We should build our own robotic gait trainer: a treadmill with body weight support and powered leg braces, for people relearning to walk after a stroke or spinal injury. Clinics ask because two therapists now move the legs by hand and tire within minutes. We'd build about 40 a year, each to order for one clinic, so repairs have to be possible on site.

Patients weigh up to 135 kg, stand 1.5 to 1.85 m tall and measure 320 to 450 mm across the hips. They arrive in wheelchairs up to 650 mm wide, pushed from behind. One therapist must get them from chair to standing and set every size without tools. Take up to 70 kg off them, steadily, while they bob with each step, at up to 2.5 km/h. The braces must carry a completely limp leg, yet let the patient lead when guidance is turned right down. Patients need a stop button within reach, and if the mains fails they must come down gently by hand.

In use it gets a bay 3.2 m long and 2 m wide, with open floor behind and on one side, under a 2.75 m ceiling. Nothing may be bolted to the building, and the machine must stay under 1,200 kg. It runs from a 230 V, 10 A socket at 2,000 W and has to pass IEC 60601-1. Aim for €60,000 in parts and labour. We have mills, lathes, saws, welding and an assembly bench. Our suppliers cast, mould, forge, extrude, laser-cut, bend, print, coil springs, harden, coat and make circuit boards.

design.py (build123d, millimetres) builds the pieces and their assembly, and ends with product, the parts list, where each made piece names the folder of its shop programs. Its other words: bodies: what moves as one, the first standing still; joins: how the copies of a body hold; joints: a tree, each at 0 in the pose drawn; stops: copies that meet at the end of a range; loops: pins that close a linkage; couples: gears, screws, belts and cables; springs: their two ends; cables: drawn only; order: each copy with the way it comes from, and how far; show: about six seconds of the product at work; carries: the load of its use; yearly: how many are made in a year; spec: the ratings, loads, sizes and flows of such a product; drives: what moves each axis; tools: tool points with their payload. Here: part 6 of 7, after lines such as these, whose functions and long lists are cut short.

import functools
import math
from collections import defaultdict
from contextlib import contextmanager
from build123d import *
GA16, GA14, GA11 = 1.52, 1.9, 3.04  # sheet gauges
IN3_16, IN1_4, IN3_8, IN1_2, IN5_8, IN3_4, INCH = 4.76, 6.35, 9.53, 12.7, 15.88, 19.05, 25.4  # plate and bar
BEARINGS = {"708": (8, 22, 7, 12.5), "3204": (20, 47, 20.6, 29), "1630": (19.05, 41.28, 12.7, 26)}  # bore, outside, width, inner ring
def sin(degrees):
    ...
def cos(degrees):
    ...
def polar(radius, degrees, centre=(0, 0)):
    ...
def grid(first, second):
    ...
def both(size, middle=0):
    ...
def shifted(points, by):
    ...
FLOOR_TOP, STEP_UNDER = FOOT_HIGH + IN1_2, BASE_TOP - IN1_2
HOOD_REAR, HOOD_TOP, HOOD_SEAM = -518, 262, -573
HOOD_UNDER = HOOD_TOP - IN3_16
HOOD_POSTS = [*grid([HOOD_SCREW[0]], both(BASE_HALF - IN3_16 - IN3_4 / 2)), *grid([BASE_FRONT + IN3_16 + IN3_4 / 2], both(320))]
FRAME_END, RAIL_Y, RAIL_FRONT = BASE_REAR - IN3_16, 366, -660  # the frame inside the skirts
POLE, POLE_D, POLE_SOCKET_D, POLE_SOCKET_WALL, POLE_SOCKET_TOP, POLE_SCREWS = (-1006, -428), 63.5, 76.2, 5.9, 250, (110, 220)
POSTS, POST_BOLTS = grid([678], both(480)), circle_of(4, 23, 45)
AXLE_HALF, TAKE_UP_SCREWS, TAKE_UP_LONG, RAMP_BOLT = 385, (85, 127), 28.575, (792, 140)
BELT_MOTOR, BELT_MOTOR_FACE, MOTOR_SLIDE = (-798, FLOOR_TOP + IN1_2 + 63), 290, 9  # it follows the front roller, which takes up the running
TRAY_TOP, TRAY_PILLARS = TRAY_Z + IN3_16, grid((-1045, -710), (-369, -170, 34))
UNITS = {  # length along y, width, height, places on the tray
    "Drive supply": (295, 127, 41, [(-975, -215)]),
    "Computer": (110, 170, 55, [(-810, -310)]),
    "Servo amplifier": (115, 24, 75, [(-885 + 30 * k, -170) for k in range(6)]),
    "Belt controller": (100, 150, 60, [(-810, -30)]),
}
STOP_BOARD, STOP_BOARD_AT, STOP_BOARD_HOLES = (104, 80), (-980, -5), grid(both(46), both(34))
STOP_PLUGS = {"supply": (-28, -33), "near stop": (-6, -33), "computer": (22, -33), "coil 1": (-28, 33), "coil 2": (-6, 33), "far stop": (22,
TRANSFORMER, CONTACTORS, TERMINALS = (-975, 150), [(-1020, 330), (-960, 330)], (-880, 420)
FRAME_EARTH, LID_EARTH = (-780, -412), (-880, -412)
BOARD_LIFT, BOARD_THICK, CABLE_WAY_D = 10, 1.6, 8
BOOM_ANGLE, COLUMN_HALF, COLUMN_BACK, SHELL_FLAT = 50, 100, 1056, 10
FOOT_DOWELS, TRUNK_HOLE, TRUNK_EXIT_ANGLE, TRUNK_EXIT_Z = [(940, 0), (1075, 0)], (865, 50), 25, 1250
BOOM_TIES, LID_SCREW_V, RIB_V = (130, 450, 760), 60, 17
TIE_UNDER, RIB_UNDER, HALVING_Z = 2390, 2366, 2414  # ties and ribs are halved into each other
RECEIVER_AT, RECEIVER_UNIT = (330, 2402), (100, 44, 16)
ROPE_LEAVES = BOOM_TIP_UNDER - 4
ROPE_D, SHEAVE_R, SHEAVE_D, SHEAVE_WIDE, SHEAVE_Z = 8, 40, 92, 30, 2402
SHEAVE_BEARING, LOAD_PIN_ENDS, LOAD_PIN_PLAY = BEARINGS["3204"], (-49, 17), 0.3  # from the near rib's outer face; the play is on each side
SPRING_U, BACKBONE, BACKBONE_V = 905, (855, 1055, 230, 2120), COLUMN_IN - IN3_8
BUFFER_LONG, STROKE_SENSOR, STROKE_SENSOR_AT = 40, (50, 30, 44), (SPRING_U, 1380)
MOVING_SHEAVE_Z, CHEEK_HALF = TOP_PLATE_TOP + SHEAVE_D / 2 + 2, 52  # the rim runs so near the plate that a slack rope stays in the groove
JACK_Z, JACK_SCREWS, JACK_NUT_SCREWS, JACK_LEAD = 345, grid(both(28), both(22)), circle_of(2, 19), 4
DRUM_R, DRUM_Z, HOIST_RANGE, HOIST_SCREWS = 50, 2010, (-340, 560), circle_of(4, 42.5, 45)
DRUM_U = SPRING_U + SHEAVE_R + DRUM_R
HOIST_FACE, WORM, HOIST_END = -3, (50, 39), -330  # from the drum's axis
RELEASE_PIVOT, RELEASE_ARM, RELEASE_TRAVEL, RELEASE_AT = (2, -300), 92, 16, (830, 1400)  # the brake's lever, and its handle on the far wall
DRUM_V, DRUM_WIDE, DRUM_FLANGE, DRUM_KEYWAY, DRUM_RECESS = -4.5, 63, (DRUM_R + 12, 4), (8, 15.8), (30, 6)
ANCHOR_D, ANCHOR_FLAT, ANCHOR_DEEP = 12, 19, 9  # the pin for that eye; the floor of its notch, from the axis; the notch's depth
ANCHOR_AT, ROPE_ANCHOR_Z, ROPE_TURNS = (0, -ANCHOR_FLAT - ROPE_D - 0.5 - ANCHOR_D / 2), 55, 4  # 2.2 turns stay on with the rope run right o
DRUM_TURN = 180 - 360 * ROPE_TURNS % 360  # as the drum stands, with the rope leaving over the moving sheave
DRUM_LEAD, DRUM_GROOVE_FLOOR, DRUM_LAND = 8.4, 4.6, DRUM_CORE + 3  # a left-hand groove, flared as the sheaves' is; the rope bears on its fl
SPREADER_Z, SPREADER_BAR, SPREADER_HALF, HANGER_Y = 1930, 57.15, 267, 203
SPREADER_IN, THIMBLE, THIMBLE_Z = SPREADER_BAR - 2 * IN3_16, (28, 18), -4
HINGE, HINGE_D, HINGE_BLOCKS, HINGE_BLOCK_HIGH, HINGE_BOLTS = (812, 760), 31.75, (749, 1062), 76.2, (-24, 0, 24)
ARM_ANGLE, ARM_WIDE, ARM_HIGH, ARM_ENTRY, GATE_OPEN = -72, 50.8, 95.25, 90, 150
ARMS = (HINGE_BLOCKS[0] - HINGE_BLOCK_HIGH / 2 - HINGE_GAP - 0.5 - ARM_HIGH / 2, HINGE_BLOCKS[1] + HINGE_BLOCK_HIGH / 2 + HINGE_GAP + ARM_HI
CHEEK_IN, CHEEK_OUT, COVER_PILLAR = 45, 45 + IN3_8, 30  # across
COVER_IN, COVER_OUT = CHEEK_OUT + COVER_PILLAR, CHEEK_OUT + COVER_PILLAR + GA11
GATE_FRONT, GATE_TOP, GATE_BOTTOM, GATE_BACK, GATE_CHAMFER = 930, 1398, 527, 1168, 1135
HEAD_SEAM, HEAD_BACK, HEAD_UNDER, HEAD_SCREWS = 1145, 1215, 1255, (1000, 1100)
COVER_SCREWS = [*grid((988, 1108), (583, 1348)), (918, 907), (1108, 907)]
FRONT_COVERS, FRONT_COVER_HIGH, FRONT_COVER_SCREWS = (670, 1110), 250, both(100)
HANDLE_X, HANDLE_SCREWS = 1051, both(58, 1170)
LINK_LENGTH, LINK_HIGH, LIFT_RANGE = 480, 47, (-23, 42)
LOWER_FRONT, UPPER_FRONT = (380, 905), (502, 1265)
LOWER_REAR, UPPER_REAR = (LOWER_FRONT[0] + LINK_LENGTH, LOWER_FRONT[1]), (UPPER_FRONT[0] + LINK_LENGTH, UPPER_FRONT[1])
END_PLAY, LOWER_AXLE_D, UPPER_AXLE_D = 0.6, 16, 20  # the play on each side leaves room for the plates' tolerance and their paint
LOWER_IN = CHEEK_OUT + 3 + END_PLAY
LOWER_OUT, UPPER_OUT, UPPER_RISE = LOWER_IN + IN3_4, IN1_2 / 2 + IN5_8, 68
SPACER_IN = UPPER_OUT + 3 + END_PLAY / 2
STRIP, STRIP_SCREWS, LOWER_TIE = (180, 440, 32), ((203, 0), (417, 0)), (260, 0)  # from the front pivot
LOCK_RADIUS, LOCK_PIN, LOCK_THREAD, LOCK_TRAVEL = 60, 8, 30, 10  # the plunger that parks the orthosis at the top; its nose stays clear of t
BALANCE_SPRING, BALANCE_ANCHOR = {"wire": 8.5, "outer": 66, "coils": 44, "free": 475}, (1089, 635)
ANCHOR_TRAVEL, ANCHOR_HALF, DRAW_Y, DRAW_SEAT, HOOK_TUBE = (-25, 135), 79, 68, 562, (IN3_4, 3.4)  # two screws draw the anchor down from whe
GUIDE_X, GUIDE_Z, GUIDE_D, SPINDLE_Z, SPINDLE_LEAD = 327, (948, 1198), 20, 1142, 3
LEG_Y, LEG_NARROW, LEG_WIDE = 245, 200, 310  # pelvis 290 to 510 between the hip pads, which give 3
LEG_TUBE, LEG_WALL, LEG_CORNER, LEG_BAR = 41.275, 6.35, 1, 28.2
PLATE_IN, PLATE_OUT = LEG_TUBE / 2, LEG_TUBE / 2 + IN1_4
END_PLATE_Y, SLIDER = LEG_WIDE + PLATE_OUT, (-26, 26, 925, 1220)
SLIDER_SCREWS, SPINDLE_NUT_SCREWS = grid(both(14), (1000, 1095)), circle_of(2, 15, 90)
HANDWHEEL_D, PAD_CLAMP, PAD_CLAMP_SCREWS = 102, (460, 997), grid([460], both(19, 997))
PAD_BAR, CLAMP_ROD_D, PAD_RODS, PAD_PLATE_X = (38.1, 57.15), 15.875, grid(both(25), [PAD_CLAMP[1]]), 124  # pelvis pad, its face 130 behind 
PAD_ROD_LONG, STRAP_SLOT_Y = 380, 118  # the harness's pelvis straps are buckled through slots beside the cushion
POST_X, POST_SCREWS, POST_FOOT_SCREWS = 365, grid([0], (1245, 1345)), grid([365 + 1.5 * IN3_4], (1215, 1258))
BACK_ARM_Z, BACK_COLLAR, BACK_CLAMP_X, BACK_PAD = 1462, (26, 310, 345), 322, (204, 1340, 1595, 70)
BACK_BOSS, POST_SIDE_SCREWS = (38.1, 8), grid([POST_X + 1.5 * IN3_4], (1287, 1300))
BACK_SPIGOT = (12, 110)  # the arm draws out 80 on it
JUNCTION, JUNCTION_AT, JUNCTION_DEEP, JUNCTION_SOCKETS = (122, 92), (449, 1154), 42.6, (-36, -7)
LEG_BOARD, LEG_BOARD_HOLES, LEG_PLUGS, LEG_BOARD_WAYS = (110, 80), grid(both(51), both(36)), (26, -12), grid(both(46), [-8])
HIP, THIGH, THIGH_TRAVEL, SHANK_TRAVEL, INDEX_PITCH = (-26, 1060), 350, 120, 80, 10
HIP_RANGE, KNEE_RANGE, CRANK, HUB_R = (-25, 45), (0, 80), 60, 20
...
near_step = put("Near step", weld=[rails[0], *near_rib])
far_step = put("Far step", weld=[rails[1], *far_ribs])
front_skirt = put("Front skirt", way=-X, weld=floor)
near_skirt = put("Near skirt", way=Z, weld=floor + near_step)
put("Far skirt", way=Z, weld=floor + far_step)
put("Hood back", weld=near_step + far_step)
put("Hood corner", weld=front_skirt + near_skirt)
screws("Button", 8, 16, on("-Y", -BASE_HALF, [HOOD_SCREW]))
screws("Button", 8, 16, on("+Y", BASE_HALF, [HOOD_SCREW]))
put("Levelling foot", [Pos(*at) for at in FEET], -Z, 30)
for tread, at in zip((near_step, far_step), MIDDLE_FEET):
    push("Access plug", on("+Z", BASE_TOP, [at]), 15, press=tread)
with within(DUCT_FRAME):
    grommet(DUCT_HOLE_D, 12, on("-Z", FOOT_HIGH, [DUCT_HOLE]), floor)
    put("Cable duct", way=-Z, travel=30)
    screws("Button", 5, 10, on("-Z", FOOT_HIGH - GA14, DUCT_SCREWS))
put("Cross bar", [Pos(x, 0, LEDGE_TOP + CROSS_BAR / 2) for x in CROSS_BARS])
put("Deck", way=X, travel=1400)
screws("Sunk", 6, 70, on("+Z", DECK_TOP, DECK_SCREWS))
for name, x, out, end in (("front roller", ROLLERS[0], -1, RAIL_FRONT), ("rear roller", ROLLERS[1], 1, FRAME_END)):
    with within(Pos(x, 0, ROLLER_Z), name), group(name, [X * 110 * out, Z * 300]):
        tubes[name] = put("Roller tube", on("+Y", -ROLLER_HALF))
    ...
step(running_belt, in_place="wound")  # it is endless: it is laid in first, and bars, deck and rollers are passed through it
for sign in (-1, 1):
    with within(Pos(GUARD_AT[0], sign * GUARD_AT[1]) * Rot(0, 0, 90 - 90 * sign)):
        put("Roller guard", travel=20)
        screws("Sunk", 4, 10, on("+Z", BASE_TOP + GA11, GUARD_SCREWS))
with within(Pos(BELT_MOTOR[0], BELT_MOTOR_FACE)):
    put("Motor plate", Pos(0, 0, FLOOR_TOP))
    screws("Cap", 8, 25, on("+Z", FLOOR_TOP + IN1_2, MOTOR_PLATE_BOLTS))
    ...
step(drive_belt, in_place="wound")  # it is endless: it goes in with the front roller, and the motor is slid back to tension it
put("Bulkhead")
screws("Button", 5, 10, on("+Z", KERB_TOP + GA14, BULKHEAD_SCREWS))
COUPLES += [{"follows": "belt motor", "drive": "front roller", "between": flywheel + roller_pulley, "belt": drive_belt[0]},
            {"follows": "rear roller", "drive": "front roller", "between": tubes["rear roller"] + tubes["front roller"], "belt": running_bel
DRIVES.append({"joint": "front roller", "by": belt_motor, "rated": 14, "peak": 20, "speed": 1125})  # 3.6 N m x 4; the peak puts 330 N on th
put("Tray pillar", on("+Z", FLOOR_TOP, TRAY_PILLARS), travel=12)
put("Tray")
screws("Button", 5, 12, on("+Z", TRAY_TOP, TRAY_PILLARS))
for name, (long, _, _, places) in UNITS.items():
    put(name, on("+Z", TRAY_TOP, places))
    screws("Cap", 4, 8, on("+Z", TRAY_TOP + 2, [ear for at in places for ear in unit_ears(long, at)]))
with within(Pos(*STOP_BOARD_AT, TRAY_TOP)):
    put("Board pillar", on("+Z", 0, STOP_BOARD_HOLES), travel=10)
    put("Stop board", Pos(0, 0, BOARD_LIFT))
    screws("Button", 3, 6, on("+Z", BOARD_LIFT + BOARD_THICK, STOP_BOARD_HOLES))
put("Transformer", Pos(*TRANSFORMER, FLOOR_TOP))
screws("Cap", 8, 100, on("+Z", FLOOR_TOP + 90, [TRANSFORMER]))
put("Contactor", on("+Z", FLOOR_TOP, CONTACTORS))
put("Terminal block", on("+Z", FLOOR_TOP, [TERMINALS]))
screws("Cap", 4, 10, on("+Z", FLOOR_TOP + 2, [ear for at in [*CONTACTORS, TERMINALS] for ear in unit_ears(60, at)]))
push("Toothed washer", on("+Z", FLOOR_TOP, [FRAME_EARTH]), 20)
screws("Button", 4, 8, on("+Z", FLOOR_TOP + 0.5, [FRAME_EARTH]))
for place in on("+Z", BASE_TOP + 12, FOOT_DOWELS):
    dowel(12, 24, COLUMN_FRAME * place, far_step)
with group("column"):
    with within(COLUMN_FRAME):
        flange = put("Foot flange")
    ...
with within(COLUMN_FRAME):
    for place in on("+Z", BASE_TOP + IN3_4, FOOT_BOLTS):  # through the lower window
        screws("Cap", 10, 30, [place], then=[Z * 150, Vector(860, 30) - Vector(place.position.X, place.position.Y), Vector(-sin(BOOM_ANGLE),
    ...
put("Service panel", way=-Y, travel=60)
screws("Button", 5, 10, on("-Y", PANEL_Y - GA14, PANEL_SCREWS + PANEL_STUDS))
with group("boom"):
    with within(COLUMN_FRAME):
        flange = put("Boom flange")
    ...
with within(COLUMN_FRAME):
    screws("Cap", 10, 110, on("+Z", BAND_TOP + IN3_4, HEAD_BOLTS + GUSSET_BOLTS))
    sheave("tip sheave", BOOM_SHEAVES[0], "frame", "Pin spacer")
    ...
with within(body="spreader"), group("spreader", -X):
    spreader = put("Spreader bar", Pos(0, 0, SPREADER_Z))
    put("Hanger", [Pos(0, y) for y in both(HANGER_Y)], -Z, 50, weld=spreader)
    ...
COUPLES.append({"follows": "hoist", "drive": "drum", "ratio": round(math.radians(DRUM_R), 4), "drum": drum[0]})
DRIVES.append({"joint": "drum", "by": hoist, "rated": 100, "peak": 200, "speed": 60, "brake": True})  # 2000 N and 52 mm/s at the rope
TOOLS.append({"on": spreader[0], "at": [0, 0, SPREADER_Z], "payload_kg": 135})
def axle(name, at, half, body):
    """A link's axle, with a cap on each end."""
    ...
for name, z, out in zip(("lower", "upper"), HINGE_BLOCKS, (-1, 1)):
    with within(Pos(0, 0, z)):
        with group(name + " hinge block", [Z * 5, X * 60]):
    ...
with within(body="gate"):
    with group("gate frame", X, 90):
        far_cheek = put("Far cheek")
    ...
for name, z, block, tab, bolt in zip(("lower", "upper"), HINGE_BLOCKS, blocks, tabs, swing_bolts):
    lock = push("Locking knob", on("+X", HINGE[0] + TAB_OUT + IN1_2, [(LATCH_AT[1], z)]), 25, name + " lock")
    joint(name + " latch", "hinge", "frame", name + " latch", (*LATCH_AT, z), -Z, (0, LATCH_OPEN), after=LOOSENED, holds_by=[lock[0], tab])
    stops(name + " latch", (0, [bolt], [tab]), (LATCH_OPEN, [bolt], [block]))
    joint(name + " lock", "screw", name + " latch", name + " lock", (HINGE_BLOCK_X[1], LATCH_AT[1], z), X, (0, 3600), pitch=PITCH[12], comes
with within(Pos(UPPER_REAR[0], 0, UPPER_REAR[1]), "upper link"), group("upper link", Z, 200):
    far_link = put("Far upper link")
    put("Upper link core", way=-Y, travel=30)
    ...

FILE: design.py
put("Axle spacer", on("+Y", SPACER_IN, [UPPER_REAR]) + on("-Y", -SPACER_IN, [UPPER_REAR]), Z, 160, "gate")
axle("Upper axle", UPPER_REAR, CHEEK_OUT + 0.05, "gate")

# ---- Pelvis
with within(body="pelvis"):
    with group("carrier", -X, 250):
        put("Carrier plate", Pos(0, CHEEK_IN + IN3_8 / 2))
        put("Pad clamp", way=-Y, travel=30)
        put("Back post foot", way=-Y, travel=30)
        put("Carrier plate", Pos(0, -CHEEK_IN - IN3_8 / 2), -Y, 30)
        for sign in (-1, 1):
            screws("Button", 6, 20, on(face_of(sign), sign * CHEEK_OUT, PAD_CLAMP_SCREWS + POST_FOOT_SCREWS))
            screws("Button", 4, 8, on(face_of(sign), sign * 20, POST_SIDE_SCREWS))
        put("Back post", way=-X, travel=30)
        screws("Sunk", 8, 35, on("-X", POST_X, POST_SCREWS))
    put("Axle spacer", on("+Y", SPACER_IN, [UPPER_FRONT]) + on("-Y", -SPACER_IN, [UPPER_FRONT]), Z, 60)
    axle("Upper axle", UPPER_FRONT, CHEEK_OUT + 0.05, None)
with within(Pos(LOWER_FRONT[0], 0, LOWER_FRONT[1]), "lower link"), group("lower link", -Z, 420):
    put("Link tie", on("+Y", -LOWER_IN, [LOWER_TIE]))
    for sign in (-1, 1):
        ends = Pos(0, sign * (LOWER_IN + IN3_4 / 2)) * Rot(90 + 90 * sign, 0, 0)
        with within(ends):
            with group(f"lower link {face_of(sign)}", -Y, 30):
                push("Bush 16", on("+Y", IN3_4 / 2, [(0, 0), (LINK_LENGTH, 0)]), press=put("Lower link"))
            screws("Sunk", 8, 35, on("-Y", -IN3_4 / 2, [LOWER_TIE]))
            put("Bumper strip", Pos(0, -IN3_4 / 2), -Y, 30)
            screws("Sunk", 5, 16, on("-Y", -IN3_4 / 2 - 6, STRIP_SCREWS))
axle("Lower axle", LOWER_REAR, LOWER_OUT + END_PLAY, "gate")
axle("Lower axle", LOWER_FRONT, LOWER_OUT + END_PLAY, "pelvis")
with within(Pos(BALANCE_ANCHOR[0], 0), "gate"):
    put("Anchor bar", Pos(0, 0, BALANCE_ANCHOR[1]), -Y, 2 * ANCHOR_HALF)
    put("Draw nut", on("+Z", DRAW_SEAT + IN3_4, grid([0], both(DRAW_Y))), -X, 20)
    screws("Hex", 10, 220, on("-Z", DRAW_SEAT, grid([0], both(DRAW_Y))))
spring("Balance spring", *((body, (x, 0, z)) for body, (x, z) in zip(("gate", "upper link"), BALANCE_HOOKS)), X)
joint("lift", "hinge", "gate", "upper link", (UPPER_REAR[0], 0, UPPER_REAR[1]), Y, LIFT_RANGE)
stops("lift", *((end, upper_link, lift_buffer) for end in LIFT_RANGE))
joint("pelvis", "hinge", "upper link", "pelvis", (UPPER_FRONT[0], 0, UPPER_FRONT[1]), Y)
joint("lower link", "hinge", "gate", "lower link", (LOWER_REAR[0], 0, LOWER_REAR[1]), Y)
LOOPS.append({"between": ["lower link", "pelvis"], "at": [LOWER_FRONT[0], 0, LOWER_FRONT[1]], "axis": [0, 1, 0]})

with within(body="gate"):
    put("Gate front cover", [Pos(0, 0, z) for z in FRONT_COVERS], -X, 30)
    screws("Sunk", 4, 10, on("-X", GATE_FRONT, [(y, z + up) for z in FRONT_COVERS for y, up in grid(both(CHEEK_IN + IN3_8 / 2), FRONT_COVER_SCREWS)]))
    for sign in (-1, 1):
        put("Cover pillar", on(face_of(sign), sign * CHEEK_OUT, COVER_SCREWS), Y * sign, 12)
    put("Far gate cover", way=X, travel=380)
    with group("near gate cover", -Y, 100):
        put("Near gate cover")
        put("Gate handle", on("-Y", -COVER_OUT, [(HANDLE_X, sum(HANDLE_SCREWS) / 2)]), -Y, 20)
        screws("Button", 6, 12, on("+Y", -COVER_IN, grid([HANDLE_X], HANDLE_SCREWS)))
    for sign in (-1, 1):
        put("Cover washer", on(face_of(sign), sign * COVER_OUT, COVER_SCREWS), Y * sign, 10)
        screws("Button", 8, 16, on(face_of(sign), sign * (COVER_OUT + 2), COVER_SCREWS))
    place = on("+Y", CHEEK_OUT, [LIFT_LOCK])
    step(add_copies("Lift lock body", place) + add_copies("Lift lock knob", place, "lift lock"), Y, 80)
    joint("lift lock", "slide", "gate", "lift lock", (LIFT_LOCK[0], CHEEK_OUT, LIFT_LOCK[1]), -Y, (0, LOCK_TRAVEL), after={"lift": LIFT_RANGE[1]})
    put("Gate head", way=X, travel=300)
    screws("Sunk", 5, 16, on("+Z", GATE_TOP, grid(HEAD_SCREWS, both(CHEEK_IN + IN3_8 / 2))))

with within(body="pelvis"):
    shafts = put("Guide shaft", on("+Y", 0, grid([GUIDE_X], GUIDE_Z)), -Y, 400)
    screws("Set", 5, 12, on("-X", GUIDE_X - GUIDE_D / 2 - 12, grid(both(CHEEK_IN + IN3_8 / 2), GUIDE_Z)))
    with group("pelvis pad", -X, PAD_ROD_LONG + 20):
        pad_plate = put("Pad plate")
        put("Pad rod", on("-X", PAD_PLATE_X + IN1_4, PAD_RODS), X, 30)
        screws("Sunk", 6, 16, on("-X", PAD_PLATE_X, PAD_RODS))
        put("Pad cushion", way=-X, travel=30, glue=pad_plate)
    push("Clamp handwheel", on("-Y", -92, [PAD_CLAMP]) + on("+Y", 92, [PAD_CLAMP]), 70)
    back_spigot, back_arm = (Location(Plane((x, 0, BACK_ARM_Z), x_dir=-Z, z_dir=-X)) for x in (POST_X, BACK_COLLAR[2]))
    push("Back spigot", [back_spigot])
    push("Wing knob", on("+X", POST_X + IN3_4, [(0, BACK_ARM_Z)]))
    push("Back arm", [back_arm], BACK_SPIGOT[1] + 5)
    put("Back boss", on("+X", BACK_PAD[0] + IN1_4, [(0, BACK_ARM_Z)]), -X, 30)
    put("Back pad", way=-X, travel=30)
    screws("Sunk", 6, 25, on("-X", BACK_PAD[0], [(0, BACK_ARM_Z)]))
    push("Thumb screw", on("-Z", BACK_ARM_Z - BACK_SPIGOT[0] / 2 - 9, [(BACK_CLAMP_X, 0)]), 12)
    JUNCTION_FRAMES = {sign: Location(Plane((JUNCTION_AT[0], sign * CHEEK_OUT, JUNCTION_AT[1]), x_dir=X * -sign, z_dir=Y * sign)) for sign in (-1, 1)}
    for sign, box in ((-1, "Near junction box"), (1, "Far junction box")):
        with within(JUNCTION_FRAMES[sign]):
            put("Board pillar", on("+Z", 0, LEG_BOARD_HOLES), [Z * 60, Y * 600])
            put("Leg board", Pos(0, 0, BOARD_LIFT), travel=30)
            put("Box pillar", on("+Z", BOARD_LIFT + BOARD_THICK, LEG_BOARD_HOLES), travel=10)
            with group(box.lower(), travel=60):
                put(box)
                spots = [(-sign * x, 29) for x in JUNCTION_SOCKETS]
                for name, spot in zip(("Motor connector", "Sensor connector"), spots):
                    push(name, on("-Y", -JUNCTION[1] / 2, [spot]), 15)
                push("Connector nut", on("+Y", 3 - JUNCTION[1] / 2, spots), 12)
            screws("Sunk", 3, 10, on("+Z", JUNCTION_DEEP + 2, LEG_BOARD_HOLES))

ACTUATOR_FRAMES = {}


def actuator(name, kind, carrier, link, trunnion, pin_angle, turns, lead):
    """Motor, belt and ball screw in a swinging housing. turns: the crank's angles at the two ends of its range."""
    pin = polar(CRANK, pin_angle)
    span, aim = math.dist(trunnion, pin), heading(trunnion, pin)
    nose = span - EYE_LONG - CELL_LONG - PUSH_TUBE
    frame = in_plane(trunnion, aim) * Rot(0, 90, 0) * Rot(0, 0, 180 * (kind == "Hip"))
    swing, rod, screw, rotor = (f"{name} {word}" for word in ("swing", "stroke", "screw", "rotor"))
    with within(frame, swing):
        ACTUATOR_FRAMES[name] = _now["frame"]
        with group(name + " drive", -Z, 60):
            housing = put("Actuator housing")
            push("Bush 8", on("+Y", HOUSING_WIDE / 2) + on("-Y", -HOUSING_WIDE / 2), press=housing)
            bearing("708", on("-Z", -HOUSING_HALF)[0], housing, screw)
            put("Bearing spacer", Pos(0, 0, BEARINGS["708"][2] - HOUSING_HALF), travel=30, body=screw)
            bearing("708", on("+Z", HOUSING_HALF)[0], housing, screw)
            with within(Pos(BELT_CENTRES, 0, MOTOR_FACE)):
                motor = add_copies("Servo motor") + add_copies("Servo rotor", body=rotor)
                step(motor, Z, 30)
                screws("Button", 3, 10, on("-Z", -HOUSING_HALF - MOTOR_FACE, MOTOR_SCREWS))
            unit = add_copies(f"{kind} ball screw", body=screw) + add_copies(f"{kind} ball nut", Pos(0, 0, nose), rod)
            step(unit, Z, 50)
            pulleys = put("Motor pulley", Pos(BELT_CENTRES, 0), -Z, 20, rotor) + put("Screw pulley", way=-Z, travel=25, body=screw)
            push("Screw nut", on("-Z", PULLEY_Z), 10, screw)
            screws("Set", 3, 4, on_hub(3 - SHAFT_FLAT + 4, BELT_CENTRES), rotor)
            screws("Set", 3, 8, between_teeth(4 - SHAFT_FLAT + 8), screw)
            belt = add_copies("Timing belt", Pos(0, 0, BELT_Z) * Rot(90, 0, 0))
            step(belt, in_place="wound")  # it is endless, and is slid on over the plain pulley
            with within(Pos(0, 0, nose), rod):
                tube = put("Push tube", travel=100)
                step(add_copies("Cable tie", Pos(0, 0, CELL_TIE_Z) * Rot(90, 0, 0), tie=tube), in_place="tied")
                put("Load cell", Pos(0, 0, PUSH_TUBE), travel=15)
                with within(Pos(0, 0, PUSH_TUBE + CELL_LONG)):
                    push("Eye bush", on("+Y", -6, [(0, EYE_LONG)]), press=put("Rod eye", travel=15))
        reach = [math.dist(trunnion, polar(CRANK, pin_angle + turn)) - span for turn in turns]
        joint(swing, "hinge", carrier, swing, (0, 0, 0), Y)
        joint(rod, "slide", swing, rod, (0, 0, nose), Z, (round(min(reach), 1), round(max(reach), 1)))
        joint(screw, "hinge", swing, screw, (0, 0, 0), Z)
        joint(rotor, "hinge", swing, rotor, (BELT_CENTRES, 0, 0), Z)
        LOOPS.append({"between": [rod, link], "at": here(0, 0, span), "axis": [0, 1, 0]})
    COUPLES.append({"follows": screw, "drive": rod, "ratio": -360 / lead, "between": unit, "unit": True})
    COUPLES.append({"follows": rotor, "drive": screw, "between": pulleys, "belt": belt[0]})
    return motor


def leg_joint(name, carrier, link, bar, plates, pin, lock_angle, pot_angle, trunnion, spots, stop_spots):
    """The second plate closes the joint; then come its bearings, shaft, trunnions and potentiometers."""
    with within(body=link):
        dowel(8, 28, on("+Y", 14, [pin])[0], bar)
        screws("Set", 3, 6, pin_lock(pin, lock_angle, 4 + 6))
    with within(body=carrier):
        for spot in spots:
            with group(f"{name} spacer at {spot[0]:.0f}", -Y, 60) if spot in stop_spots else within():
                spacer = put("Plate spacer", on("+Y", 0, [spot]), -Y, 60)
                if spot in stop_spots:
                    put("Stop sleeve", on("+Y", -20, [spot]), Y, 55, press=spacer)
        plates()
        shaft = put("Joint shaft", on("+Y", 0), -Y, 60, link)
        screws("Set", 5, 12, on("+Z", 6 + 12), link)
        for sign in (-1, 1):
            push("Joint spacer", on(face_of(sign), sign * LEG_BAR / 2), 20, link)
            push("Trunnion pin", on(face_of(sign), sign * PLATE_OUT, [trunnion]), 20)
            screws("Sunk", 3, 8, on(face_of(sign), sign * (PLATE_OUT + TRUNNION_FLANGE[1]), shifted(TRUNNION_SCREWS, trunnion)))
            with within(cup_frame(sign, pot_angle)):
                with group(f"{name} bearing {face_of(sign)}", Z, 20):
                    cup, seat = put("Bearing cup"), Pos(0, 0, CUP_FLANGE[1] - NEEDLE_BEARING_L - 0.3)
                    step(add_copies("Needle bearing cup", seat, press=cup) + add_copies("Needle bearing needles", seat, link), Z, 20)
                with within(Pos(0, 0, CUP_FLANGE[1])):
                    screws("Sunk", 3, 8, on("+Z", 0, CUP_SCREWS))
                    plug_side = Rot(0, 0, 180 * (sign > 0 and pot_angle == HIP_POT_ANGLE))  # upward at the hip, forward at the knee
                    step(add_copies("Potentiometer", plug_side) + add_copies("Potentiometer shaft", body=link, press=shaft), Z, 20)
                    screws("Button", 3, 10, on("+Z", 2, POT_SCREWS))


def drive_plug(sign, place):
    with within(harness_frame(sign, PLATE_OUT, *place)):
        put("Drive plug", travel=15)
        screws("Sunk", 3, 14, on("+Z", DRIVE_PLUG[2], DRIVE_PLUG_SCREWS))


def cable_clip(sign, at, degrees):
    with within(harness_frame(sign, PLATE_OUT, at, degrees)):
        put("Cable clip", travel=15)
        screws("Button", 4, 8, on("+Z", 2.4))


def covers(side, kind, sign, spots):
    with group(f"{side} outer {kind} cover".lower(), Y * sign, 70):
        inserts(4, 8, on(face_of(-sign), sign * PLATE_OUT, spots), put(f"{side} outer {kind} cover"))
    if kind == "knee":
        put("Knee grommet", plug_place(KNEE_INLET, 0), Y * -sign, 30)
    put(f"{side} inner {kind} cover", way=Y * -sign, travel=70)
    screws("Cap", 4, 65, on(face_of(-sign), -sign * (PLATE_OUT + 6), spots))


def hip_pad(name, sign, carrier, inner_plate):
    """Slackened, the lever lets the pad swing 30 up or down."""
    (px, pz), inward = PAD_PIVOT, -sign
    with within(body=name):
        with group(name, Y * inward, 20):
            with within(harness_frame(inward, PLATE_OUT, PAD_PIVOT, PAD_PIN_ANGLE)):
                hub = put("Pad hub")
                pin = dowel(PAD_PIN, 16, on("-Z", -6, [(PAD_PIN_R, 0)])[0], hub)
            arm = put("Pad arm", Pos(0, inward * (PAD_ARM_W + IN1_4 / 2)), Y * inward, 20)
            screws("Button", 5, 16, on(face_of(inward), inward * (PAD_ARM_W + IN1_4), pad_screws(PAD_PIN_ANGLE, PAD_PIVOT)))
            put("Hip pad", Pos(0, inward * (PAD_ARM_W + IN1_4 + HIP_PAD_THICK / 2)), Y * inward, 20, glue=arm)
        push("Pad lever", [Location(Plane((px, sign * PLATE_OUT, pz), x_dir=Vector(-sin(53), 0, cos(53)) * -sign, z_dir=Y * sign))], 80)
    joint(name, "hinge", carrier, name, (px, inward * (PLATE_OUT - 3), pz), Y, both(PAD_SWING), holds_by=hub + inner_plate)
    stops(name, *((end, pin, inner_plate) for end in both(PAD_SWING)))


def cuff_holder(sign, face, z, thigh=False):
    clamp, rod, high = ("Thigh cuff clamp", "Thigh cuff rod", CUFF_CLAMPS[0]) if thigh else ("Cuff clamp", "Shank cuff rod", CUFF_CLAMPS[1])
    with within(Location(Plane((0, sign * face, z), x_dir=X, z_dir=Y * sign))):
        put(clamp, travel=20)
        screws("Sunk", 4, high + 6 if face > LEG_BAR / 2 else 35, on("+Z", high, CUFF_SCREWS))
        with within(Pos(0, 0, high - CUFF_ROD_UNDER)):
            copy = put(rod, way=X, travel=130)
            put("Cuff lever", Pos(0, 0, CUFF_ROD_D / 2 - CUFF_FLAT + 10) * Rot(0, 0, 90 + 90 * sign), travel=15)
    return copy


def length_setting(name, sign, tube_body, on_body, moves, bar, index, knob, stop, travel):
    """An index pin sets the length, a knob takes out the play, and a screw in a groove ends the travel."""
    with within(body=tube_body):
        stop_screw = screws("Set", 6, 10, on("+X", PLATE_IN, [(GROOVE_Y, stop)]))
        place = on(face_of(sign), sign * PLATE_IN, [(0, index)])
        plunger = add_copies("Plunger body", place) + add_copies("Plunger knob", place, name + " pin")
        step(plunger, Y * sign, 20)
        put("Knob lug", Pos(PLATE_IN, 0, knob), X, 20)
        screws("Sunk", 4, 25, on("+X", PLATE_IN + KNOB_LUG[1], shifted(LUG_SCREWS, (0, knob))))
        push("Leg knob", on("+X", LEG_BAR / 2 + LEG_STUD, [(0, knob)]), LEG_STUD + 2)
    joint(name + " pin", "slide", tube_body, name + " pin", (0, sign * PLATE_IN, index), Y * sign, (0, 5))
    joint(name, "slide", on_body, moves, (0, 0, index), -Z, (0, travel), after={name + " pin": 5}, holds_by=[plunger[1], bar[0]])
    stops(name, (0, stop_screw, bar), (travel, stop_screw, bar))


LEG_FRAMES = {}
for side, sign in (("Left", -1), ("Right", 1)):
    left = side.lower()
    carrier, upper, thigh, shank, ankle, spindle = (f"{left} {word}" for word in ("carrier", "upper thigh", "thigh", "shank", "lower shank", "spindle"))
    collar = push("Stop collar", on(face_of(sign), sign * (LEG_NARROW - PLATE_IN - 18), [(GUIDE_X, GUIDE_Z[1])]), 200, "pelvis", clamp=shafts[1:])
    LEG_FRAMES[sign] = Pos(HIP[0], sign * LEG_Y, HIP[1])
    with within(LEG_FRAMES[sign]), group(left + " leg", Y * sign, 130):
        # Hip
        with within(Pos(SLIDER_X, 0, -HIP[1]) * Rot(0, 0, 90 + 90 * sign), carrier):
            slider = put("Slider")
            slider_bushes = push("Bush 20", on("+Y", PLATE_IN, grid([0], GUIDE_Z)) + on("-Y", -PLATE_IN, grid([0], GUIDE_Z)), press=slider)
            width_nut = push("Width nut", on("+Y", PLATE_IN, [(0, SPINDLE_Z)]))
            screws("Cap", 4, 16, on("+Y", PLATE_IN + 6, shifted(SPINDLE_NUT_SCREWS, (0, SPINDLE_Z))))
        with within(body=carrier):
            put("Far hip plate", way=Y, travel=30)
            screws("Sunk", 6, 20, on("+Y", PLATE_OUT, HIP_PLATE_SCREWS))
            put("Hip web", travel=60)
            screws("Sunk", 5, 14, on("+Y", PLATE_OUT, WEB_SCREWS))
            put("Socket bar", plug_place(HIP_PLUG, 0) * Pos(0, 0, -SOCKET_BAR_IN), -Y, 60)
            screws("Sunk", 4, 14, on("+Y", PLATE_OUT, SOCKET_BAR_SCREWS))
        hip_motor = actuator(left + " hip", "Hip", carrier, upper, HIP_TRUNNION, HIP_CRANK_ANGLE, [-turn for turn in HIP_RANGE], HIP_LEAD)
        thigh_bar = put("Thigh bar", way=-X, travel=80, body=upper)
        put("Pad spacer", on("+Y", -PLATE_IN, [PAD_PIVOT]), -Y, 60, carrier)

        def close_hip():
            put("Near hip plate", way=-Y, travel=30)
            screws("Sunk", 6, 20, on("-Y", -PLATE_OUT, HIP_PLATE_SCREWS))
            screws("Sunk", 5, 14, on("-Y", -PLATE_OUT, WEB_SCREWS))
            screws("Sunk", 4, 14, on("-Y", -PLATE_OUT, SOCKET_BAR_SCREWS))

        leg_joint(left + " hip", carrier, upper, thigh_bar, close_hip, HIP_PIN, 0, HIP_POT_ANGLE, HIP_TRUNNION, HIP_COVER_SCREWS, HIP_STOPS)
        joint(left + " hip", "hinge", carrier, upper, (0, 0, 0), Y, HIP_RANGE)
        with within(body=carrier):
            push("Motor plug", [socket_place(sign * PLUG_W)], 15)
            push("Sensor plug", [socket_place(-sign * PLUG_W)], 15)
            drive_plug(sign, HIP_DRIVE_PLUG)
            cable_clip(-sign, HIP_CLIP, 90)
            covers(side, "hip", sign, HIP_COVER_SCREWS)
            hip_pad(left + " hip pad", sign, carrier, [f"{'Far' if sign < 0 else 'Near'} hip plate-{(3 + sign) // 2}"])
            with within(Location(Plane((STRAP_REEL[0], -sign * PLATE_OUT, STRAP_REEL[1]), x_dir=Z, z_dir=Y * -sign))):
                put("Parking strap", travel=20)
                screws("Button", 5, 30, on("+Z", 24))
            with within(Location(Plane((SLIDER_X + SLIDER[1], 0, STRAP_REEL[1]), x_dir=Z, z_dir=X))):  # the second strap, on its own screw
                put("Parking strap", travel=20)
                screws("Button", 5, 30, on("+Z", 24))
        # Knee and shank
        with within(Pos(0, 0, -THIGH)):
            with group(left + " knee", -Z, 260):
                put("Thigh tube", body=thigh)
                put("Far knee plate", way=Y, travel=30, body=thigh)
                screws("Sunk", 5, 12, on("+Y", PLATE_OUT, KNEE_PLATE_SCREWS), thigh)
                knee_motor = actuator(left + " knee", "Knee", thigh, shank, KNEE_TRUNNION, KNEE_CRANK_ANGLE, KNEE_RANGE, KNEE_LEAD)
                knuckle = put("Knuckle", way=-Z, travel=80, body=shank)

                def close_knee():
                    put("Near knee plate", way=-Y, travel=30)
                    screws("Sunk", 5, 12, on("-Y", -PLATE_OUT, KNEE_PLATE_SCREWS))

                leg_joint(left + " knee", thigh, shank, knuckle, close_knee, KNEE_PIN, KNEE_CRANK_ANGLE, KNEE_POT_ANGLE, KNEE_TRUNNION, KNEE_COVER_SCREWS, KNEE_STOPS)
                with within(body=shank):
                    put("Shank tube", way=-Z, travel=60)
                    screws("Sunk", 6, 16, on("+X", PLATE_IN, grid([0], SPIGOT_SCREWS)))
                    put("Lifter bracket", way=-X, travel=20)
                    screws("Sunk", 5, 14, on("-X", -PLATE_IN - 8, grid([0], LIFTER_SCREWS)))
                    push("Strap knob", on(face_of(sign), sign * IN1_2 / 2, [LIFTER_KNOB]), 15)
                    push("Strap peg", on(face_of(sign), sign * IN1_2 / 2, [LIFTER_PEG]), 15)
                    cuffs = cuff_holder(sign, PLATE_IN, SHANK_CUFFS[0])
                with within(body=ankle):
                    shank_bar = put("Shank bar", way=-Z, travel=150)
                    cuffs += cuff_holder(sign, LEG_BAR / 2, SHANK_CUFFS[1])
                length_setting(left + " shank length", sign, shank, shank, ankle, shank_bar, SHANK_INDEX, SHANK_KNOB, SHANK_STOP, SHANK_TRAVEL)
            length_setting(left + " thigh length", sign, thigh, upper, thigh, thigh_bar, THIGH_INDEX, THIGH_KNOB, THIGH_STOP, THIGH_TRAVEL)
            joint(left + " knee", "hinge", thigh, shank, (0, 0, 0), -Y, KNEE_RANGE)
            with within(body=thigh):
                drive_plug(sign, KNEE_DRIVE_PLUG)
                cable_clip(sign, KNEE_CLIP, 0)
                covers(side, "knee", sign, KNEE_COVER_SCREWS)
                cuff_holder(sign, PLATE_IN, THIGH_CUFF, thigh=True)
            TOOLS.append({"on": cuffs[1], "at": here(0, -sign * 70, SHANK_CUFFS[1]), "payload_kg": 8})  # a heavy patient's shank and foot
    # 0.187 N m (0.9 at 15 A), belt 2:1, 87 % through the screw, crank 60. That is with the crank square to the screw; at full flexion, two thirds are left
    # On 60 V the motor makes 8900 rpm at its rated torque: 177 degrees a second at the hip and 283 at the knee
    DRIVES += [{"joint": left + " hip", "by": hip_motor, "rated": 49, "peak": 230, "speed": 150, "brake": False},
               {"joint": left + " knee", "by": knee_motor, "rated": 30, "peak": 145, "speed": 280, "brake": False}]
    # Hip width
    with within(Pos(GUIDE_X, sign * (END_PLATE_Y + IN3_8 / 2)) * Rot(0, 0, 90 + 90 * sign), "pelvis"):
        width_spindle = put("Width spindle", on("-Y", IN3_8 / 2, [(0, SPINDLE_Z)]), -Y, 180, spindle)
        with group(left + " end plate", -Y, 50):
            end_plate = put("End plate")
            push("Bush 10", on("+Y", IN3_8 / 2, [(0, SPINDLE_Z)]), press=end_plate)
        screws("Sunk", 8, 25, on("-Y", -IN3_8 / 2, grid([0], GUIDE_Z)))
        with within(on("-Y", -IN3_8 / 2 - 0.1, [(0, SPINDLE_Z)])[0], spindle):
            put("Width handwheel", travel=40)
            screws("Set", 5, 8, on("+X", 5 + 8, [(0, 9)]))
    push("Ball knob", on("-Z", 885, [(GUIDE_X, sign * LEG_Y)]), 20, carrier)
    joint(left + " width", "slide", "pelvis", carrier, (GUIDE_X, sign * LEG_Y, GUIDE_Z[1]), Y * sign, (LEG_NARROW - LEG_Y, LEG_WIDE - LEG_Y), holds_by=width_spindle + width_nut)
    stops(left + " width", (LEG_NARROW - LEG_Y, slider_bushes[1:], collar), (LEG_WIDE - LEG_Y, [f"{'Near' if sign < 0 else 'Far'} hip plate-{(3 + sign) // 2}"], end_plate))
    joint(spindle, "hinge", "pelvis", spindle, (GUIDE_X, sign * END_PLATE_Y, SPINDLE_Z), Y * sign)
    COUPLES.append({"follows": spindle, "drive": left + " width", "ratio": -360 / SPINDLE_LEAD, "between": width_spindle + width_nut, "unit": True})


def earth_stud(kind, length, outside, inside):
    """The wires' lugs lie under the nut, on a face that is left bare."""
    screws(kind, 4, length, outside)
    push("Toothed washer", inside, 20)
    push("Earth nut", [inside[0] * Pos(0, 0, 0.5)], 20)

# ---- Handrails
# Each post is turned outward by one step, so that its rail's swing ends at straight: the grip can never come into the sweep of the driven leg
for side, post, facing, out in zip(("near", "far"), POSTS, (Location(), Rot(0, 0, 180)), (1, -1)):
    turned, swing = facing * Rot(0, 0, out * RAIL_SWING), sorted((0, 2 * out * RAIL_SWING))
    with within(Pos(*post)):
        with within(turned):
            put("Post foot")
            screws("Cap", 8, 30, on("+Z", POST_BOLT_SEAT, POST_BOLTS))
            tube = put("Post tube", travel=65)
        with within(body=side + " handrail"), group(side + " handrail", Z, 390):
            arm = put("Far arm half")
            arm += put("Near arm half", way=-Y, travel=30, weld=arm)
            put("Grip guide", [Pos(x, 0) for x in (RAIL_ARM[0] + RAIL_ARM_CHAMFER + 6, GRIP_KNOB_X)], -Z, 100, weld=arm)
            put("Rail arm floor", ARM_FLOOR_FRAME, -Z, 30, weld=arm)
            hub = put("Rail hub", way=X, travel=30, weld=arm)
            with group(side + " stem", -Z, 110):
                stem = put("Rail stem", facing * STEM_FRAME, weld=hub)
                put("Stem conduit", Pos(CONDUIT_X, 0, STEM_ENDS[0]), -Z, CONDUIT_TOP - STEM_ENDS[0] + 10, weld=stem)
            screws("Set", 6, 20, on("+X", STEM_D / 2 + 20, [(0, HUB_SCREW_Z)]))
            grommet(12, 22, on("-X", -RAIL_HUB[0] / 2, [(0, GRIP_Z)]), hub, 450)
            cap = put("Post cap", turned, -Z, 390, "frame")
            stop_screw = screws("Cap", 6, 6, [facing * on("+X", STEM_D / 2, [(0, STEM_STOP_Z)])[0]])
        with within(turned):
            for place in round_post(POST_D / 2, *POST_FOOT_SCREWS_Z, *POST_CAP_SCREWS_Z):
                screws("Button", 8, 12, [place], then=[axis_of(place) * 60, Z * 800])
            dog = screws("Set", 8, 20, round_post(DOG_TIP + 20, DOG_Z)[:1])
            with within(pin_holes("+Y", POST_D / 2)[1 - out]):
                pin = put("Post pin", travel=POST_PIN + 5, body=side + " post pin")
                joint(side + " post pin", "slide", "frame", side + " post pin", (0, 0, -POST_D / 2), Z, (0, POST_PIN_DRAWN), comes_out=True)
            stops(side + " post pin", (0, pin, tube))
            knob = push("Post knob", on("+Y", STEM_D / 2 + 25, [(0, POST_KNOB_Z)]), 30)
        joint(side + " handrail", "turn-slide", "frame", side + " handrail", (0, 0, POST_TOP), Z, range={"slide": RAIL_RANGE, "turn": swing},
              after={side + " post pin": POST_PIN_DRAWN}, holds_by=knob + stem)
        stops(side + " handrail.slide", (RAIL_RANGE[0], hub, cap), (RAIL_RANGE[1], stop_screw, cap))
        stops(side + " handrail.turn", *((end, dog, stem) for end in swing))
        with within(body=side + " handrail"), group(side + " grip", -X, 330):
            grip = put("Grip")
            push("Grip plug", [GRIP_FRAME * Pos(GRIP_RISE, 0) * Rot(0, 90, 0)], press=grip)
            with within(STOP_BOX_FRAME):
                step(add_copies("Stop box") + add_copies("Stop button"), Z, 20)
                screws("Cap", 4, 50, on("-Z", -GRIP_D, STOP_BOX_SCREWS))
        push("Grip knob", on("-Z", GRIP_Z - GRIP_D / 2 - GRIP_STUD, [(GRIP_KNOB_X, 0)]), 45, side + " handrail")

# ---- Screen
with within(Pos(*POLE)):
    put("Pole", travel=210)
    screws("Set", 6, 8, on("+X", POLE_D / 2 + 8, grid([0], POLE_SCREWS)), then=[X * 30, Z * 300])
    grommet(16, 12, on("+X", POLE_SOCKET_D / 2, [(0, POLE_CABLE_Z)]), pole_socket)
with group("hood lid"):
    put("Hood lid")
    earth_stud("Sunk", 12, on("+Z", HOOD_TOP, [LID_EARTH]), on("-Z", HOOD_UNDER, [LID_EARTH]))
screws("Sunk", 5, 12, on("+Z", HOOD_TOP, HOOD_POSTS))
with within(Pos(*POLE)):
    put("Pole collar", travel=1120)
    screws("Set", 5, 10, on("+Y", POLE_D / 2 + 10, [(0, HOOD_TOP + 10)]))
    put("Pole head", travel=80)
    screws("Set", 6, 6, on("+Y", POLE_D / 2 + 6, grid([0], (POLE_HEAD[1] + 20, POLE_HEAD[1] + 55))))
with group("screen arm", Z, 30):
    put("Screen arm")
    put("Screen gusset", [Pos(0, y) for y in GUSSET_Y], travel=20)
    screws("Sunk", 5, 25, on("-Z", ARM_UNDER, grid(GUSSET_FEET, GUSSET_Y)))
    put("Vesa plate", way=X, travel=20)
    screws("Sunk", 5, 12, on("+X", SCREEN_BACK, grid(GUSSET_Y, GUSSET_SCREWS)))
screws("Sunk", 6, 30, on("+Z", ARM_UNDER + IN5_8, shifted(POLE_HEAD_SCREWS, POLE)))
put("Screen", way=X, travel=30)
screws("Button", 4, 12, on("-X", VESA_BACK, VESA))

# ---- Power box
with group("box hood", X, 60):
    put("Box hood")
    push("Cable gland", on("-X", BOX[0], GLANDS), 15)
    push("Gland nut", on("+X", BOX[0] + GA16, GLANDS), 15)
screws("Button", 6, 12, on("+X", BOX[0] + GA16, BOX_BOLTS))
with group("power box", X, 140):
    box_tray = put("Box tray")
    put("Fan end", Pos(0, BOX_ENDS[0]), travel=120)
    put("Blank end", Pos(0, BOX_ENDS[1]), travel=120)
    with group("logic supply", travel=120):
        put("Logic supply", Pos(*LOGIC_SUPPLY, SUPPLY_Z))
        put("Supply pillar", on("-Z", SUPPLY_Z, shifted(SUPPLY_SCREWS, LOGIC_SUPPLY)), -Z, 10)
    screws("Button", 4, 8, on("-Z", BOX[2], grid(BOX_TOP_SCREWS, BOX_ENDS) + shifted(SUPPLY_SCREWS, LOGIC_SUPPLY)))
    screws("Button", 4, 8, on("+X", BOX[1], grid(BOX_ENDS, BOX_REAR_SCREWS)))
    put("Fan", on("-Y", BOX_Y[0] + IN3_8, [FAN]), Z, 90)
    push("Fan guard", on("-Y", BOX_Y[0], [FAN]))
    screws("Button", 4, 20, on("-Y", BOX_Y[0] - 1.6, shifted(FAN_SCREWS, FAN)))
    push("Mains inlet", on("+X", BOX[1], [INLET]), 60, snap=box_tray)
    push("Network socket", on("+X", BOX[1], [NETWORK_SOCKET]), snap=box_tray)
    earth_stud("Button", 8, on("+X", BOX[1], [EARTH_STUD]), on("-X", BOX[1] - GA16, [EARTH_STUD]))
screws("Button", 4, 8, on("+Z", BOX[3], grid(BOX_TOP_SCREWS, BOX_ENDS)))

# ---- Ramp, TIG welded
with group("ramp", Z, 60):
    ramp_deck = put("Ramp deck")
    put("Ramp bar", on("+Y", -RAMP_BAR_HALF, [(FRAME_END + RAMP_BAR[0] / 2, RAMP_UNDER - RAMP_BAR[1] / 2)]), -Z, 30, weld=ramp_deck)
    with within(RAMP_FRAME * Pos(0, 0, -RAMP_SCREW_DEPTH)):
        put("Ramp stringer", [Pos(0, y) for y in both(RAMP_HALF - IN3_4 / 2)], -Z, 30, weld=ramp_deck)
        put("Ramp rib", on("+Y", IN3_4 - RAMP_HALF, grid(RAMP_RIBS, [0])), -Z, 30, weld=ramp_deck)
    for sign in (-1, 1):
        put("Ramp side", Pos(0, sign * (RAMP_HALF + IN1_4 / 2)), Y * sign, 20)
        screws("Button", 6, 20, on(face_of(sign), sign * (RAMP_HALF + IN1_4), [on_slope(along, -RAMP_SCREW_DEPTH) for along in RAMP_SCREWS]))
    put("Ramp mat", RAMP_FRAME, travel=20, glue=ramp_deck)
for sign in (-1, 1):
    screws("Button", 8, 25, on(face_of(sign), sign * (RAMP_HALF + IN1_4), [RAMP_BOLT]))


# ---- Rope: 8 mm, HMPE core in a polyester cover, 35 kN, with a spliced eye at each end. The eye round the thimble is left undrawn
with within(COLUMN_FRAME):
    low, high, rope = MOVING_SHEAVE_Z - SHEAVE_R, SHEAVE_Z + SHEAVE_R, "#d4552a rubber"
    with within(Pos(DRUM_U, 0, DRUM_Z) * on("-Y", DRUM_V)[0] * Rot(0, 0, DRUM_TURN)):
        lip, eye = ANCHOR_FLAT + ROPE_D / 2, (ANCHOR_D + ROPE_D) / 2 + 0.2
        spliced = [(DRUM_R, 0), (DRUM_R, -lip), (-eye, -lip), (-eye, ANCHOR_AT[1] - eye), (6, ANCHOR_AT[1] - eye), (38, -lip)]
        cable(ROPE_D, run("drum", *((*at, ROPE_ANCHOR_Z) for at in spliced)), finish=rope, radius=lip)
        turns = [(*polar(DRUM_R * math.sqrt(2), 90 * k + 45), ROPE_ANCHOR_Z - DRUM_LEAD * (k + 0.5) / 4) for k in range(round(4 * ROPE_TURNS))]
        leaves = (*polar(DRUM_R, 360 * ROPE_TURNS), ROPE_ANCHOR_Z - DRUM_LEAD * ROPE_TURNS)
        cable(ROPE_D, run("drum", (DRUM_R, 0, ROPE_ANCHOR_Z), *turns, leaves), finish=rope, radius=DRUM_R)
        off_drum = run("frame", leaves)
    cable(ROPE_D, off_drum, run("sprung plate", (SPRING_U + SHEAVE_R, 0, MOVING_SHEAVE_Z + 80), (SPRING_U + SHEAVE_R, 0, low), (SPRING_U - SHEAVE_R, 0, low)),
          run("frame", (SPRING_U - SHEAVE_R, 0, high), (0, 0, high), (0, 0, ROPE_LEAVES)), finish=rope, radius=SHEAVE_R)
    cable(ROPE_D, run("frame", (0, 0, ROPE_LEAVES)), run("spreader", (0, 0, SPREADER_Z + THIMBLE_Z + THIMBLE[1] / 2)), finish=rope)
    (u, z), (lever_u, lever_z) = RELEASE_AT, (DRUM_U + RELEASE_PIVOT[0] - RELEASE_ARM, DRUM_Z + RELEASE_PIVOT[1])
    cable(5, run("release knob", (u, COLUMN_HALF - 24, z)), run("frame", (u, 25, z), (u, 25, z + 110), (lever_u, WORM[1], lever_z - 120), (lever_u, WORM[1], DRUM_Z + HOIST_END)),
          run("brake lever", (lever_u, WORM[1], lever_z - 6)), finish="black rubber", radius=45)


# ---- Wiring under the hood
def terminal(name, across=0, copy=0):
    """A place on the row of terminals of a cased unit."""
    cases = {"Contactor": (60, 85, FLOOR_TOP, CONTACTORS), "Terminal block": (60, 40, FLOOR_TOP, [TERMINALS])}
    long, high, base, places = cases.get(name) or (UNITS[name][0], UNITS[name][2], TRAY_TOP, UNITS[name][3])
    return places[copy][0] + across, places[copy][1] + long / 2 - 8, base + high


def board_terminal(name):
    return STOP_BOARD_AT[0] + STOP_PLUGS[name][0], STOP_BOARD_AT[1] + STOP_PLUGS[name][1], TRAY_TOP + BOARD_LIFT + BOARD_THICK


def rising(spot, z):
    return run("frame", spot, (*spot[:2], z))


def jumper(d, first, second, z, finish="dark grey rubber"):
    cable(d, rising(first, z), rising(second, z)[::-1], finish=finish)


primary, secondary = ((TRANSFORMER[0] + x, TRANSFORMER[1], FLOOR_TOP + 90) for x in (60, -60))
jumper(7, secondary, terminal("Contactor", -12), 200)
jumper(5, terminal("Contactor", 12), terminal("Contactor", -12, 1), 165)
jumper(7, terminal("Contactor", 3, 1), terminal("Drive supply", -50), 240)
jumper(7, terminal("Contactor", 14, 1), terminal("Belt controller", -60), 228)
jumper(7, terminal("Belt controller", 0), (BELT_MOTOR[0], BELT_MOTOR_FACE - 180, BELT_MOTOR[1] + 46), 205)
for k in range(6):
    jumper(4, terminal("Drive supply", 55 - 9 * k), terminal("Servo amplifier", -6, k), 162 + 4.5 * k, "red rubber")
    jumper(3, terminal("Computer", 28 * k - 70), terminal("Servo amplifier", 0, k), 190)
for k in range(4):
    jumper(5, terminal("Servo amplifier", 6, k), terminal("Terminal block", 12 * k - 30), 211 + 6 * (k % 2))
jumper(4, terminal("Computer", 78), terminal("Terminal block", 25), 248)
jumper(3, terminal("Computer", 52), terminal("Belt controller", 60), 197)
jumper(4, board_terminal("computer"), terminal("Computer", -78), 200)
for k in range(2):
    jumper(3, board_terminal(f"coil {k + 1}"), terminal("Contactor", -4, k), 180)

# ---- Power box, and from it through the duct and under the near step
inlet_back, supply_end = BOX[1] - 45, LOGIC_SUPPLY[1] - 80
earth = (BOX[1] - GA16 - 6.5, *EARTH_STUD)
GREEN_YELLOW = "#8fb520 rubber"
cable(3, run("frame", (inlet_back, INLET[0] - 16, INLET[1] + 8), (inlet_back - 20, INLET[0] - 16, INLET[1] + 8), (inlet_back - 20, *earth[1:]), earth), finish=GREEN_YELLOW)
cable(5, run("frame", (inlet_back, INLET[0] + 14, INLET[1]), (inlet_back - 25, INLET[0] + 14, INLET[1]), (inlet_back - 25, supply_end - 60, 35), (inlet_back - 25, supply_end, 35)))
for x, colour in ((858, "red rubber"), (862, "black rubber")):
    cable(1.6, run("frame", (x, supply_end, 40), (x, supply_end - 40, 40), (x, -200, 22), (x, -333, 22), (x, -333, FAN[1] - 30)), finish=colour)


def to_hood(d, gland, across):
    """Through a gland and the duct, up through the floor, and along the closed room outside the near rail."""
    low, hole, y = DUCT_UNDER + GA14 + d / 2 + 0.5, DUCT_HOLE[0], -420 + across
    with within(DUCT_FRAME):
        ducted = run("frame", (-5, 1.8 * across, low + 4), (-70, across, low), (hole + 22, across, low), (hole - 28, across, FLOOR_TOP + 24))
    sealed = run("frame", (BOX[0] + 28, *GLANDS[gland]), (BOX[0] - GLAND_LONG - 14, *GLANDS[gland]))
    return sealed + ducted + run("frame", (330, y, FLOOR_TOP + d / 2 + 0.5), (-720, y, FLOOR_TOP + d / 2 + 0.5))


for d, start, gland, across, end, z in ((8, [(inlet_back, *INLET), (inlet_back - 16, *INLET)], 1, 0, primary, 236),
                                        (5, [(830, supply_end, 30), (830, supply_end - 40, 30)], 3, 13, board_terminal("supply"), 223),
                                        (5, [(BOX[1] - 28, *NETWORK_SOCKET), (820, *NETWORK_SOCKET)], 2, 7, terminal("Computer", 64), 165)):
    cable(d, run("frame", *start), to_hood(d, gland, across), run("frame", (-720, -420 + across, z)), rising(end, z)[::-1])
frame_earth = (*FRAME_EARTH, FLOOR_TOP + 2.7)
cable(5, run("frame", earth, (830, *EARTH_STUD)), to_hood(5, 0, -7), run("frame", (-745, -425, 80)), rising(frame_earth, 80)[::-1], finish=GREEN_YELLOW)
cable(3, rising(frame_earth, 110), run("frame", (-640, -440, 120), (-640, -440, 180)), rising((*LID_EARTH, HOOD_UNDER - 7), 200)[::-1], finish=GREEN_YELLOW)  # with slack to lift the lid

# ---- Screen and stop buttons
x, y = POLE
cable(6, rising(terminal("Computer", -60), 170), run("frame", (x + 75, y, POLE_CABLE_Z), (x, y, POLE_CABLE_Z), (x, y, ARM_UNDER + 42), (x - 40, y + 130, ARM_UNDER + 20), (SCREEN_BACK + 4, -100, ARM_UNDER + 20), (SCREEN_BACK + 4, -100, 1535)))
for side, (x, y), sign in zip(("near", "far"), POSTS, (-1, 1)):
    with within(Pos(x, y) * STOP_BOX_FRAME):
        button = run(side + " handrail", (0, 0, 0), (0, 0, -16), (-22, 9, -GRIP_D / 2), (-STOP_BOX_ALONG + 24, 0, -GRIP_D / 2 - 5))
    with within(Pos(x, y)):  # coiled in the grip for its reach, and in the post for the rail's height
        with within(on("+X", -600, [(0, GRIP_Z)])[0]):
            rail = run(side + " handrail", (0, 0, GRIP_CORNER + 628), (0, 0, -60), *coiled(12, 120, 7), (0, 0, 165), (11, 0, 215))
        rail += run(side + " handrail", (-130, 11, GRIP_Z), (-70, 0, GRIP_Z), (-6, 0, GRIP_Z), (CONDUIT_X, 0, CONDUIT_TOP + 15), (CONDUIT_X, 0, STEM_ENDS[0] - 15))
        with within(on("-Z", 300)[0]):
            base = run("frame", *coiled(18, 70, 7))
    base += run("frame", (x, y, 200), (x, y, 110), (x - 80, y, 95), (400, sign * 470, 95), (-690, sign * 455, 95), (-720, sign * 440, 215))
    cable(4, button, rail, base, rising(board_terminal(side + " stop"), 215)[::-1])


# ---- Column
def to_column(y, z, u, v):
    """Under the far step, through the rib and up into the column."""
    x, y_up = from_column(TRUNK_HOLE[0] + u, TRUNK_HOLE[1] + v)
    return run("frame", (-690, y, z), (x + 10, y, z), (x, y_up, z))


def in_column(*points):
    with within(COLUMN_FRAME):
        return run("frame", *points)


def along_far_rail(start, z, y):
    return rising(start, z) + run("frame", (-720, y, z))


hole_u, hole_v = TRUNK_HOLE
cable(8, along_far_rail(terminal("Servo amplifier", 6, 4), 240, 452), to_column(452, 108, 0, 14),
      in_column((hole_u, hole_v + 14, 255), (1000, 55, 255), (1105, 45, 255), (1105, 45, DRUM_Z + HOIST_END - 70), (DRUM_U + WORM[0], WORM[1], DRUM_Z + HOIST_END - 45), (DRUM_U + WORM[0], WORM[1], DRUM_Z + HOIST_END)))
cable(6, along_far_rail(terminal("Servo amplifier", 6, 5), 230, 462), to_column(462, 108, 13, 0), in_column((hole_u + 13, hole_v, 230), (1030, 30, 230), (1030, 30, JACK_Z - 27)))
boom = along_far_rail(terminal("Computer", 72), 222, 444) + to_column(444, 108, -14, 0)
boom += in_column((hole_u - 14, hole_v, 215), (795, 70, 290), (795, 70, 2030), (890, 27, 2150), (890, 27, 2310), (880, -48, 2335), (790, -55, TIE_UNDER - 12), (420, -60, TIE_UNDER - 12))
u, z = RECEIVER_AT
cable(5, boom, in_column((u + 3, -65, z - 2), (u + 3, -COLUMN_HALF, z - 2)))
cable(4, in_column((u - 3, -COLUMN_HALF, z - 2), (u - 3, -70, z - 2), (220, -60, TIE_UNDER - 12), (110, -62, TIE_UNDER - 12), (SHEAVE_R, -68, SHEAVE_Z), (SHEAVE_R, -RIB_V - IN1_4 - LOAD_PIN_ENDS[1], SHEAVE_Z)))
(u, z), (long, _, high) = STROKE_SENSOR_AT, STROKE_SENSOR
cable(4, along_far_rail(terminal("Computer", 28), 214, 436), to_column(436, 98, -12, 12),
      in_column((hole_u - 12, hole_v + 12, 225), (805, 78, 300), (805, 78, z - 70), (u - 45, 55, z - 40), (u - 25, 16, z + long / 2 - 8), (u, 16, z + long / 2 - 8), (u, BACKBONE_V - high, z + long / 2 - 8)))

# ---- Trunk: over the gate's hinge, through the upper arm and the upper link to the junction boxes
outlet = [(*polar(r, TRUNK_EXIT_ANGLE, BACK_CENTRE), TRUNK_EXIT_Z) for r in (52, 150)]
with within(ARM_FRAME):
    in_arm = run("gate", (ARM_ENTRY - 21, 0, TRUNK_EXIT_Z), (ARM_ENTRY + 18, 0, ARMS[1]), (ARM_END - 50, 0, ARMS[1]))
cheek_x, channel_z = polar(ARM_END, ARM_ANGLE, HINGE)[0] - 2, UPPER_REAR[1] + UPPER_UNDER + 14
on_board = CHEEK_OUT + BOARD_LIFT
cable(11, rising(terminal("Terminal block", 42), 140), run("frame", (-730, 455, 140)), to_column(455, 90, 0, -8), in_column((hole_u, hole_v - 8, 245), (1100, -50, 245)), run("frame", (*outlet[0][:2], 400), *outlet),
      run("frame", (HINGE[0] + 10, HINGE[1] + 40, TRUNK_EXIT_Z)), in_arm, run("gate", (cheek_x, 5, ARMS[1]), (985, 0, 1180), (965, 0, 1240)),
      run("upper link", (950, 0, channel_z), (585, 0, channel_z), (530, 0, 1267)), run("pelvis", (512, 0, 1226), (508, -28, JUNCTION_AT[1] + 14), (JUNCTION_AT[0], -24, JUNCTION_AT[1]), (JUNCTION_AT[0], on_board, JUNCTION_AT[1])))
BRANCH = 4
cable(7, run("pelvis", *((JUNCTION_AT[0] - BRANCH, y, JUNCTION_AT[1] + BRANCH) for y in (on_board, -on_board))))
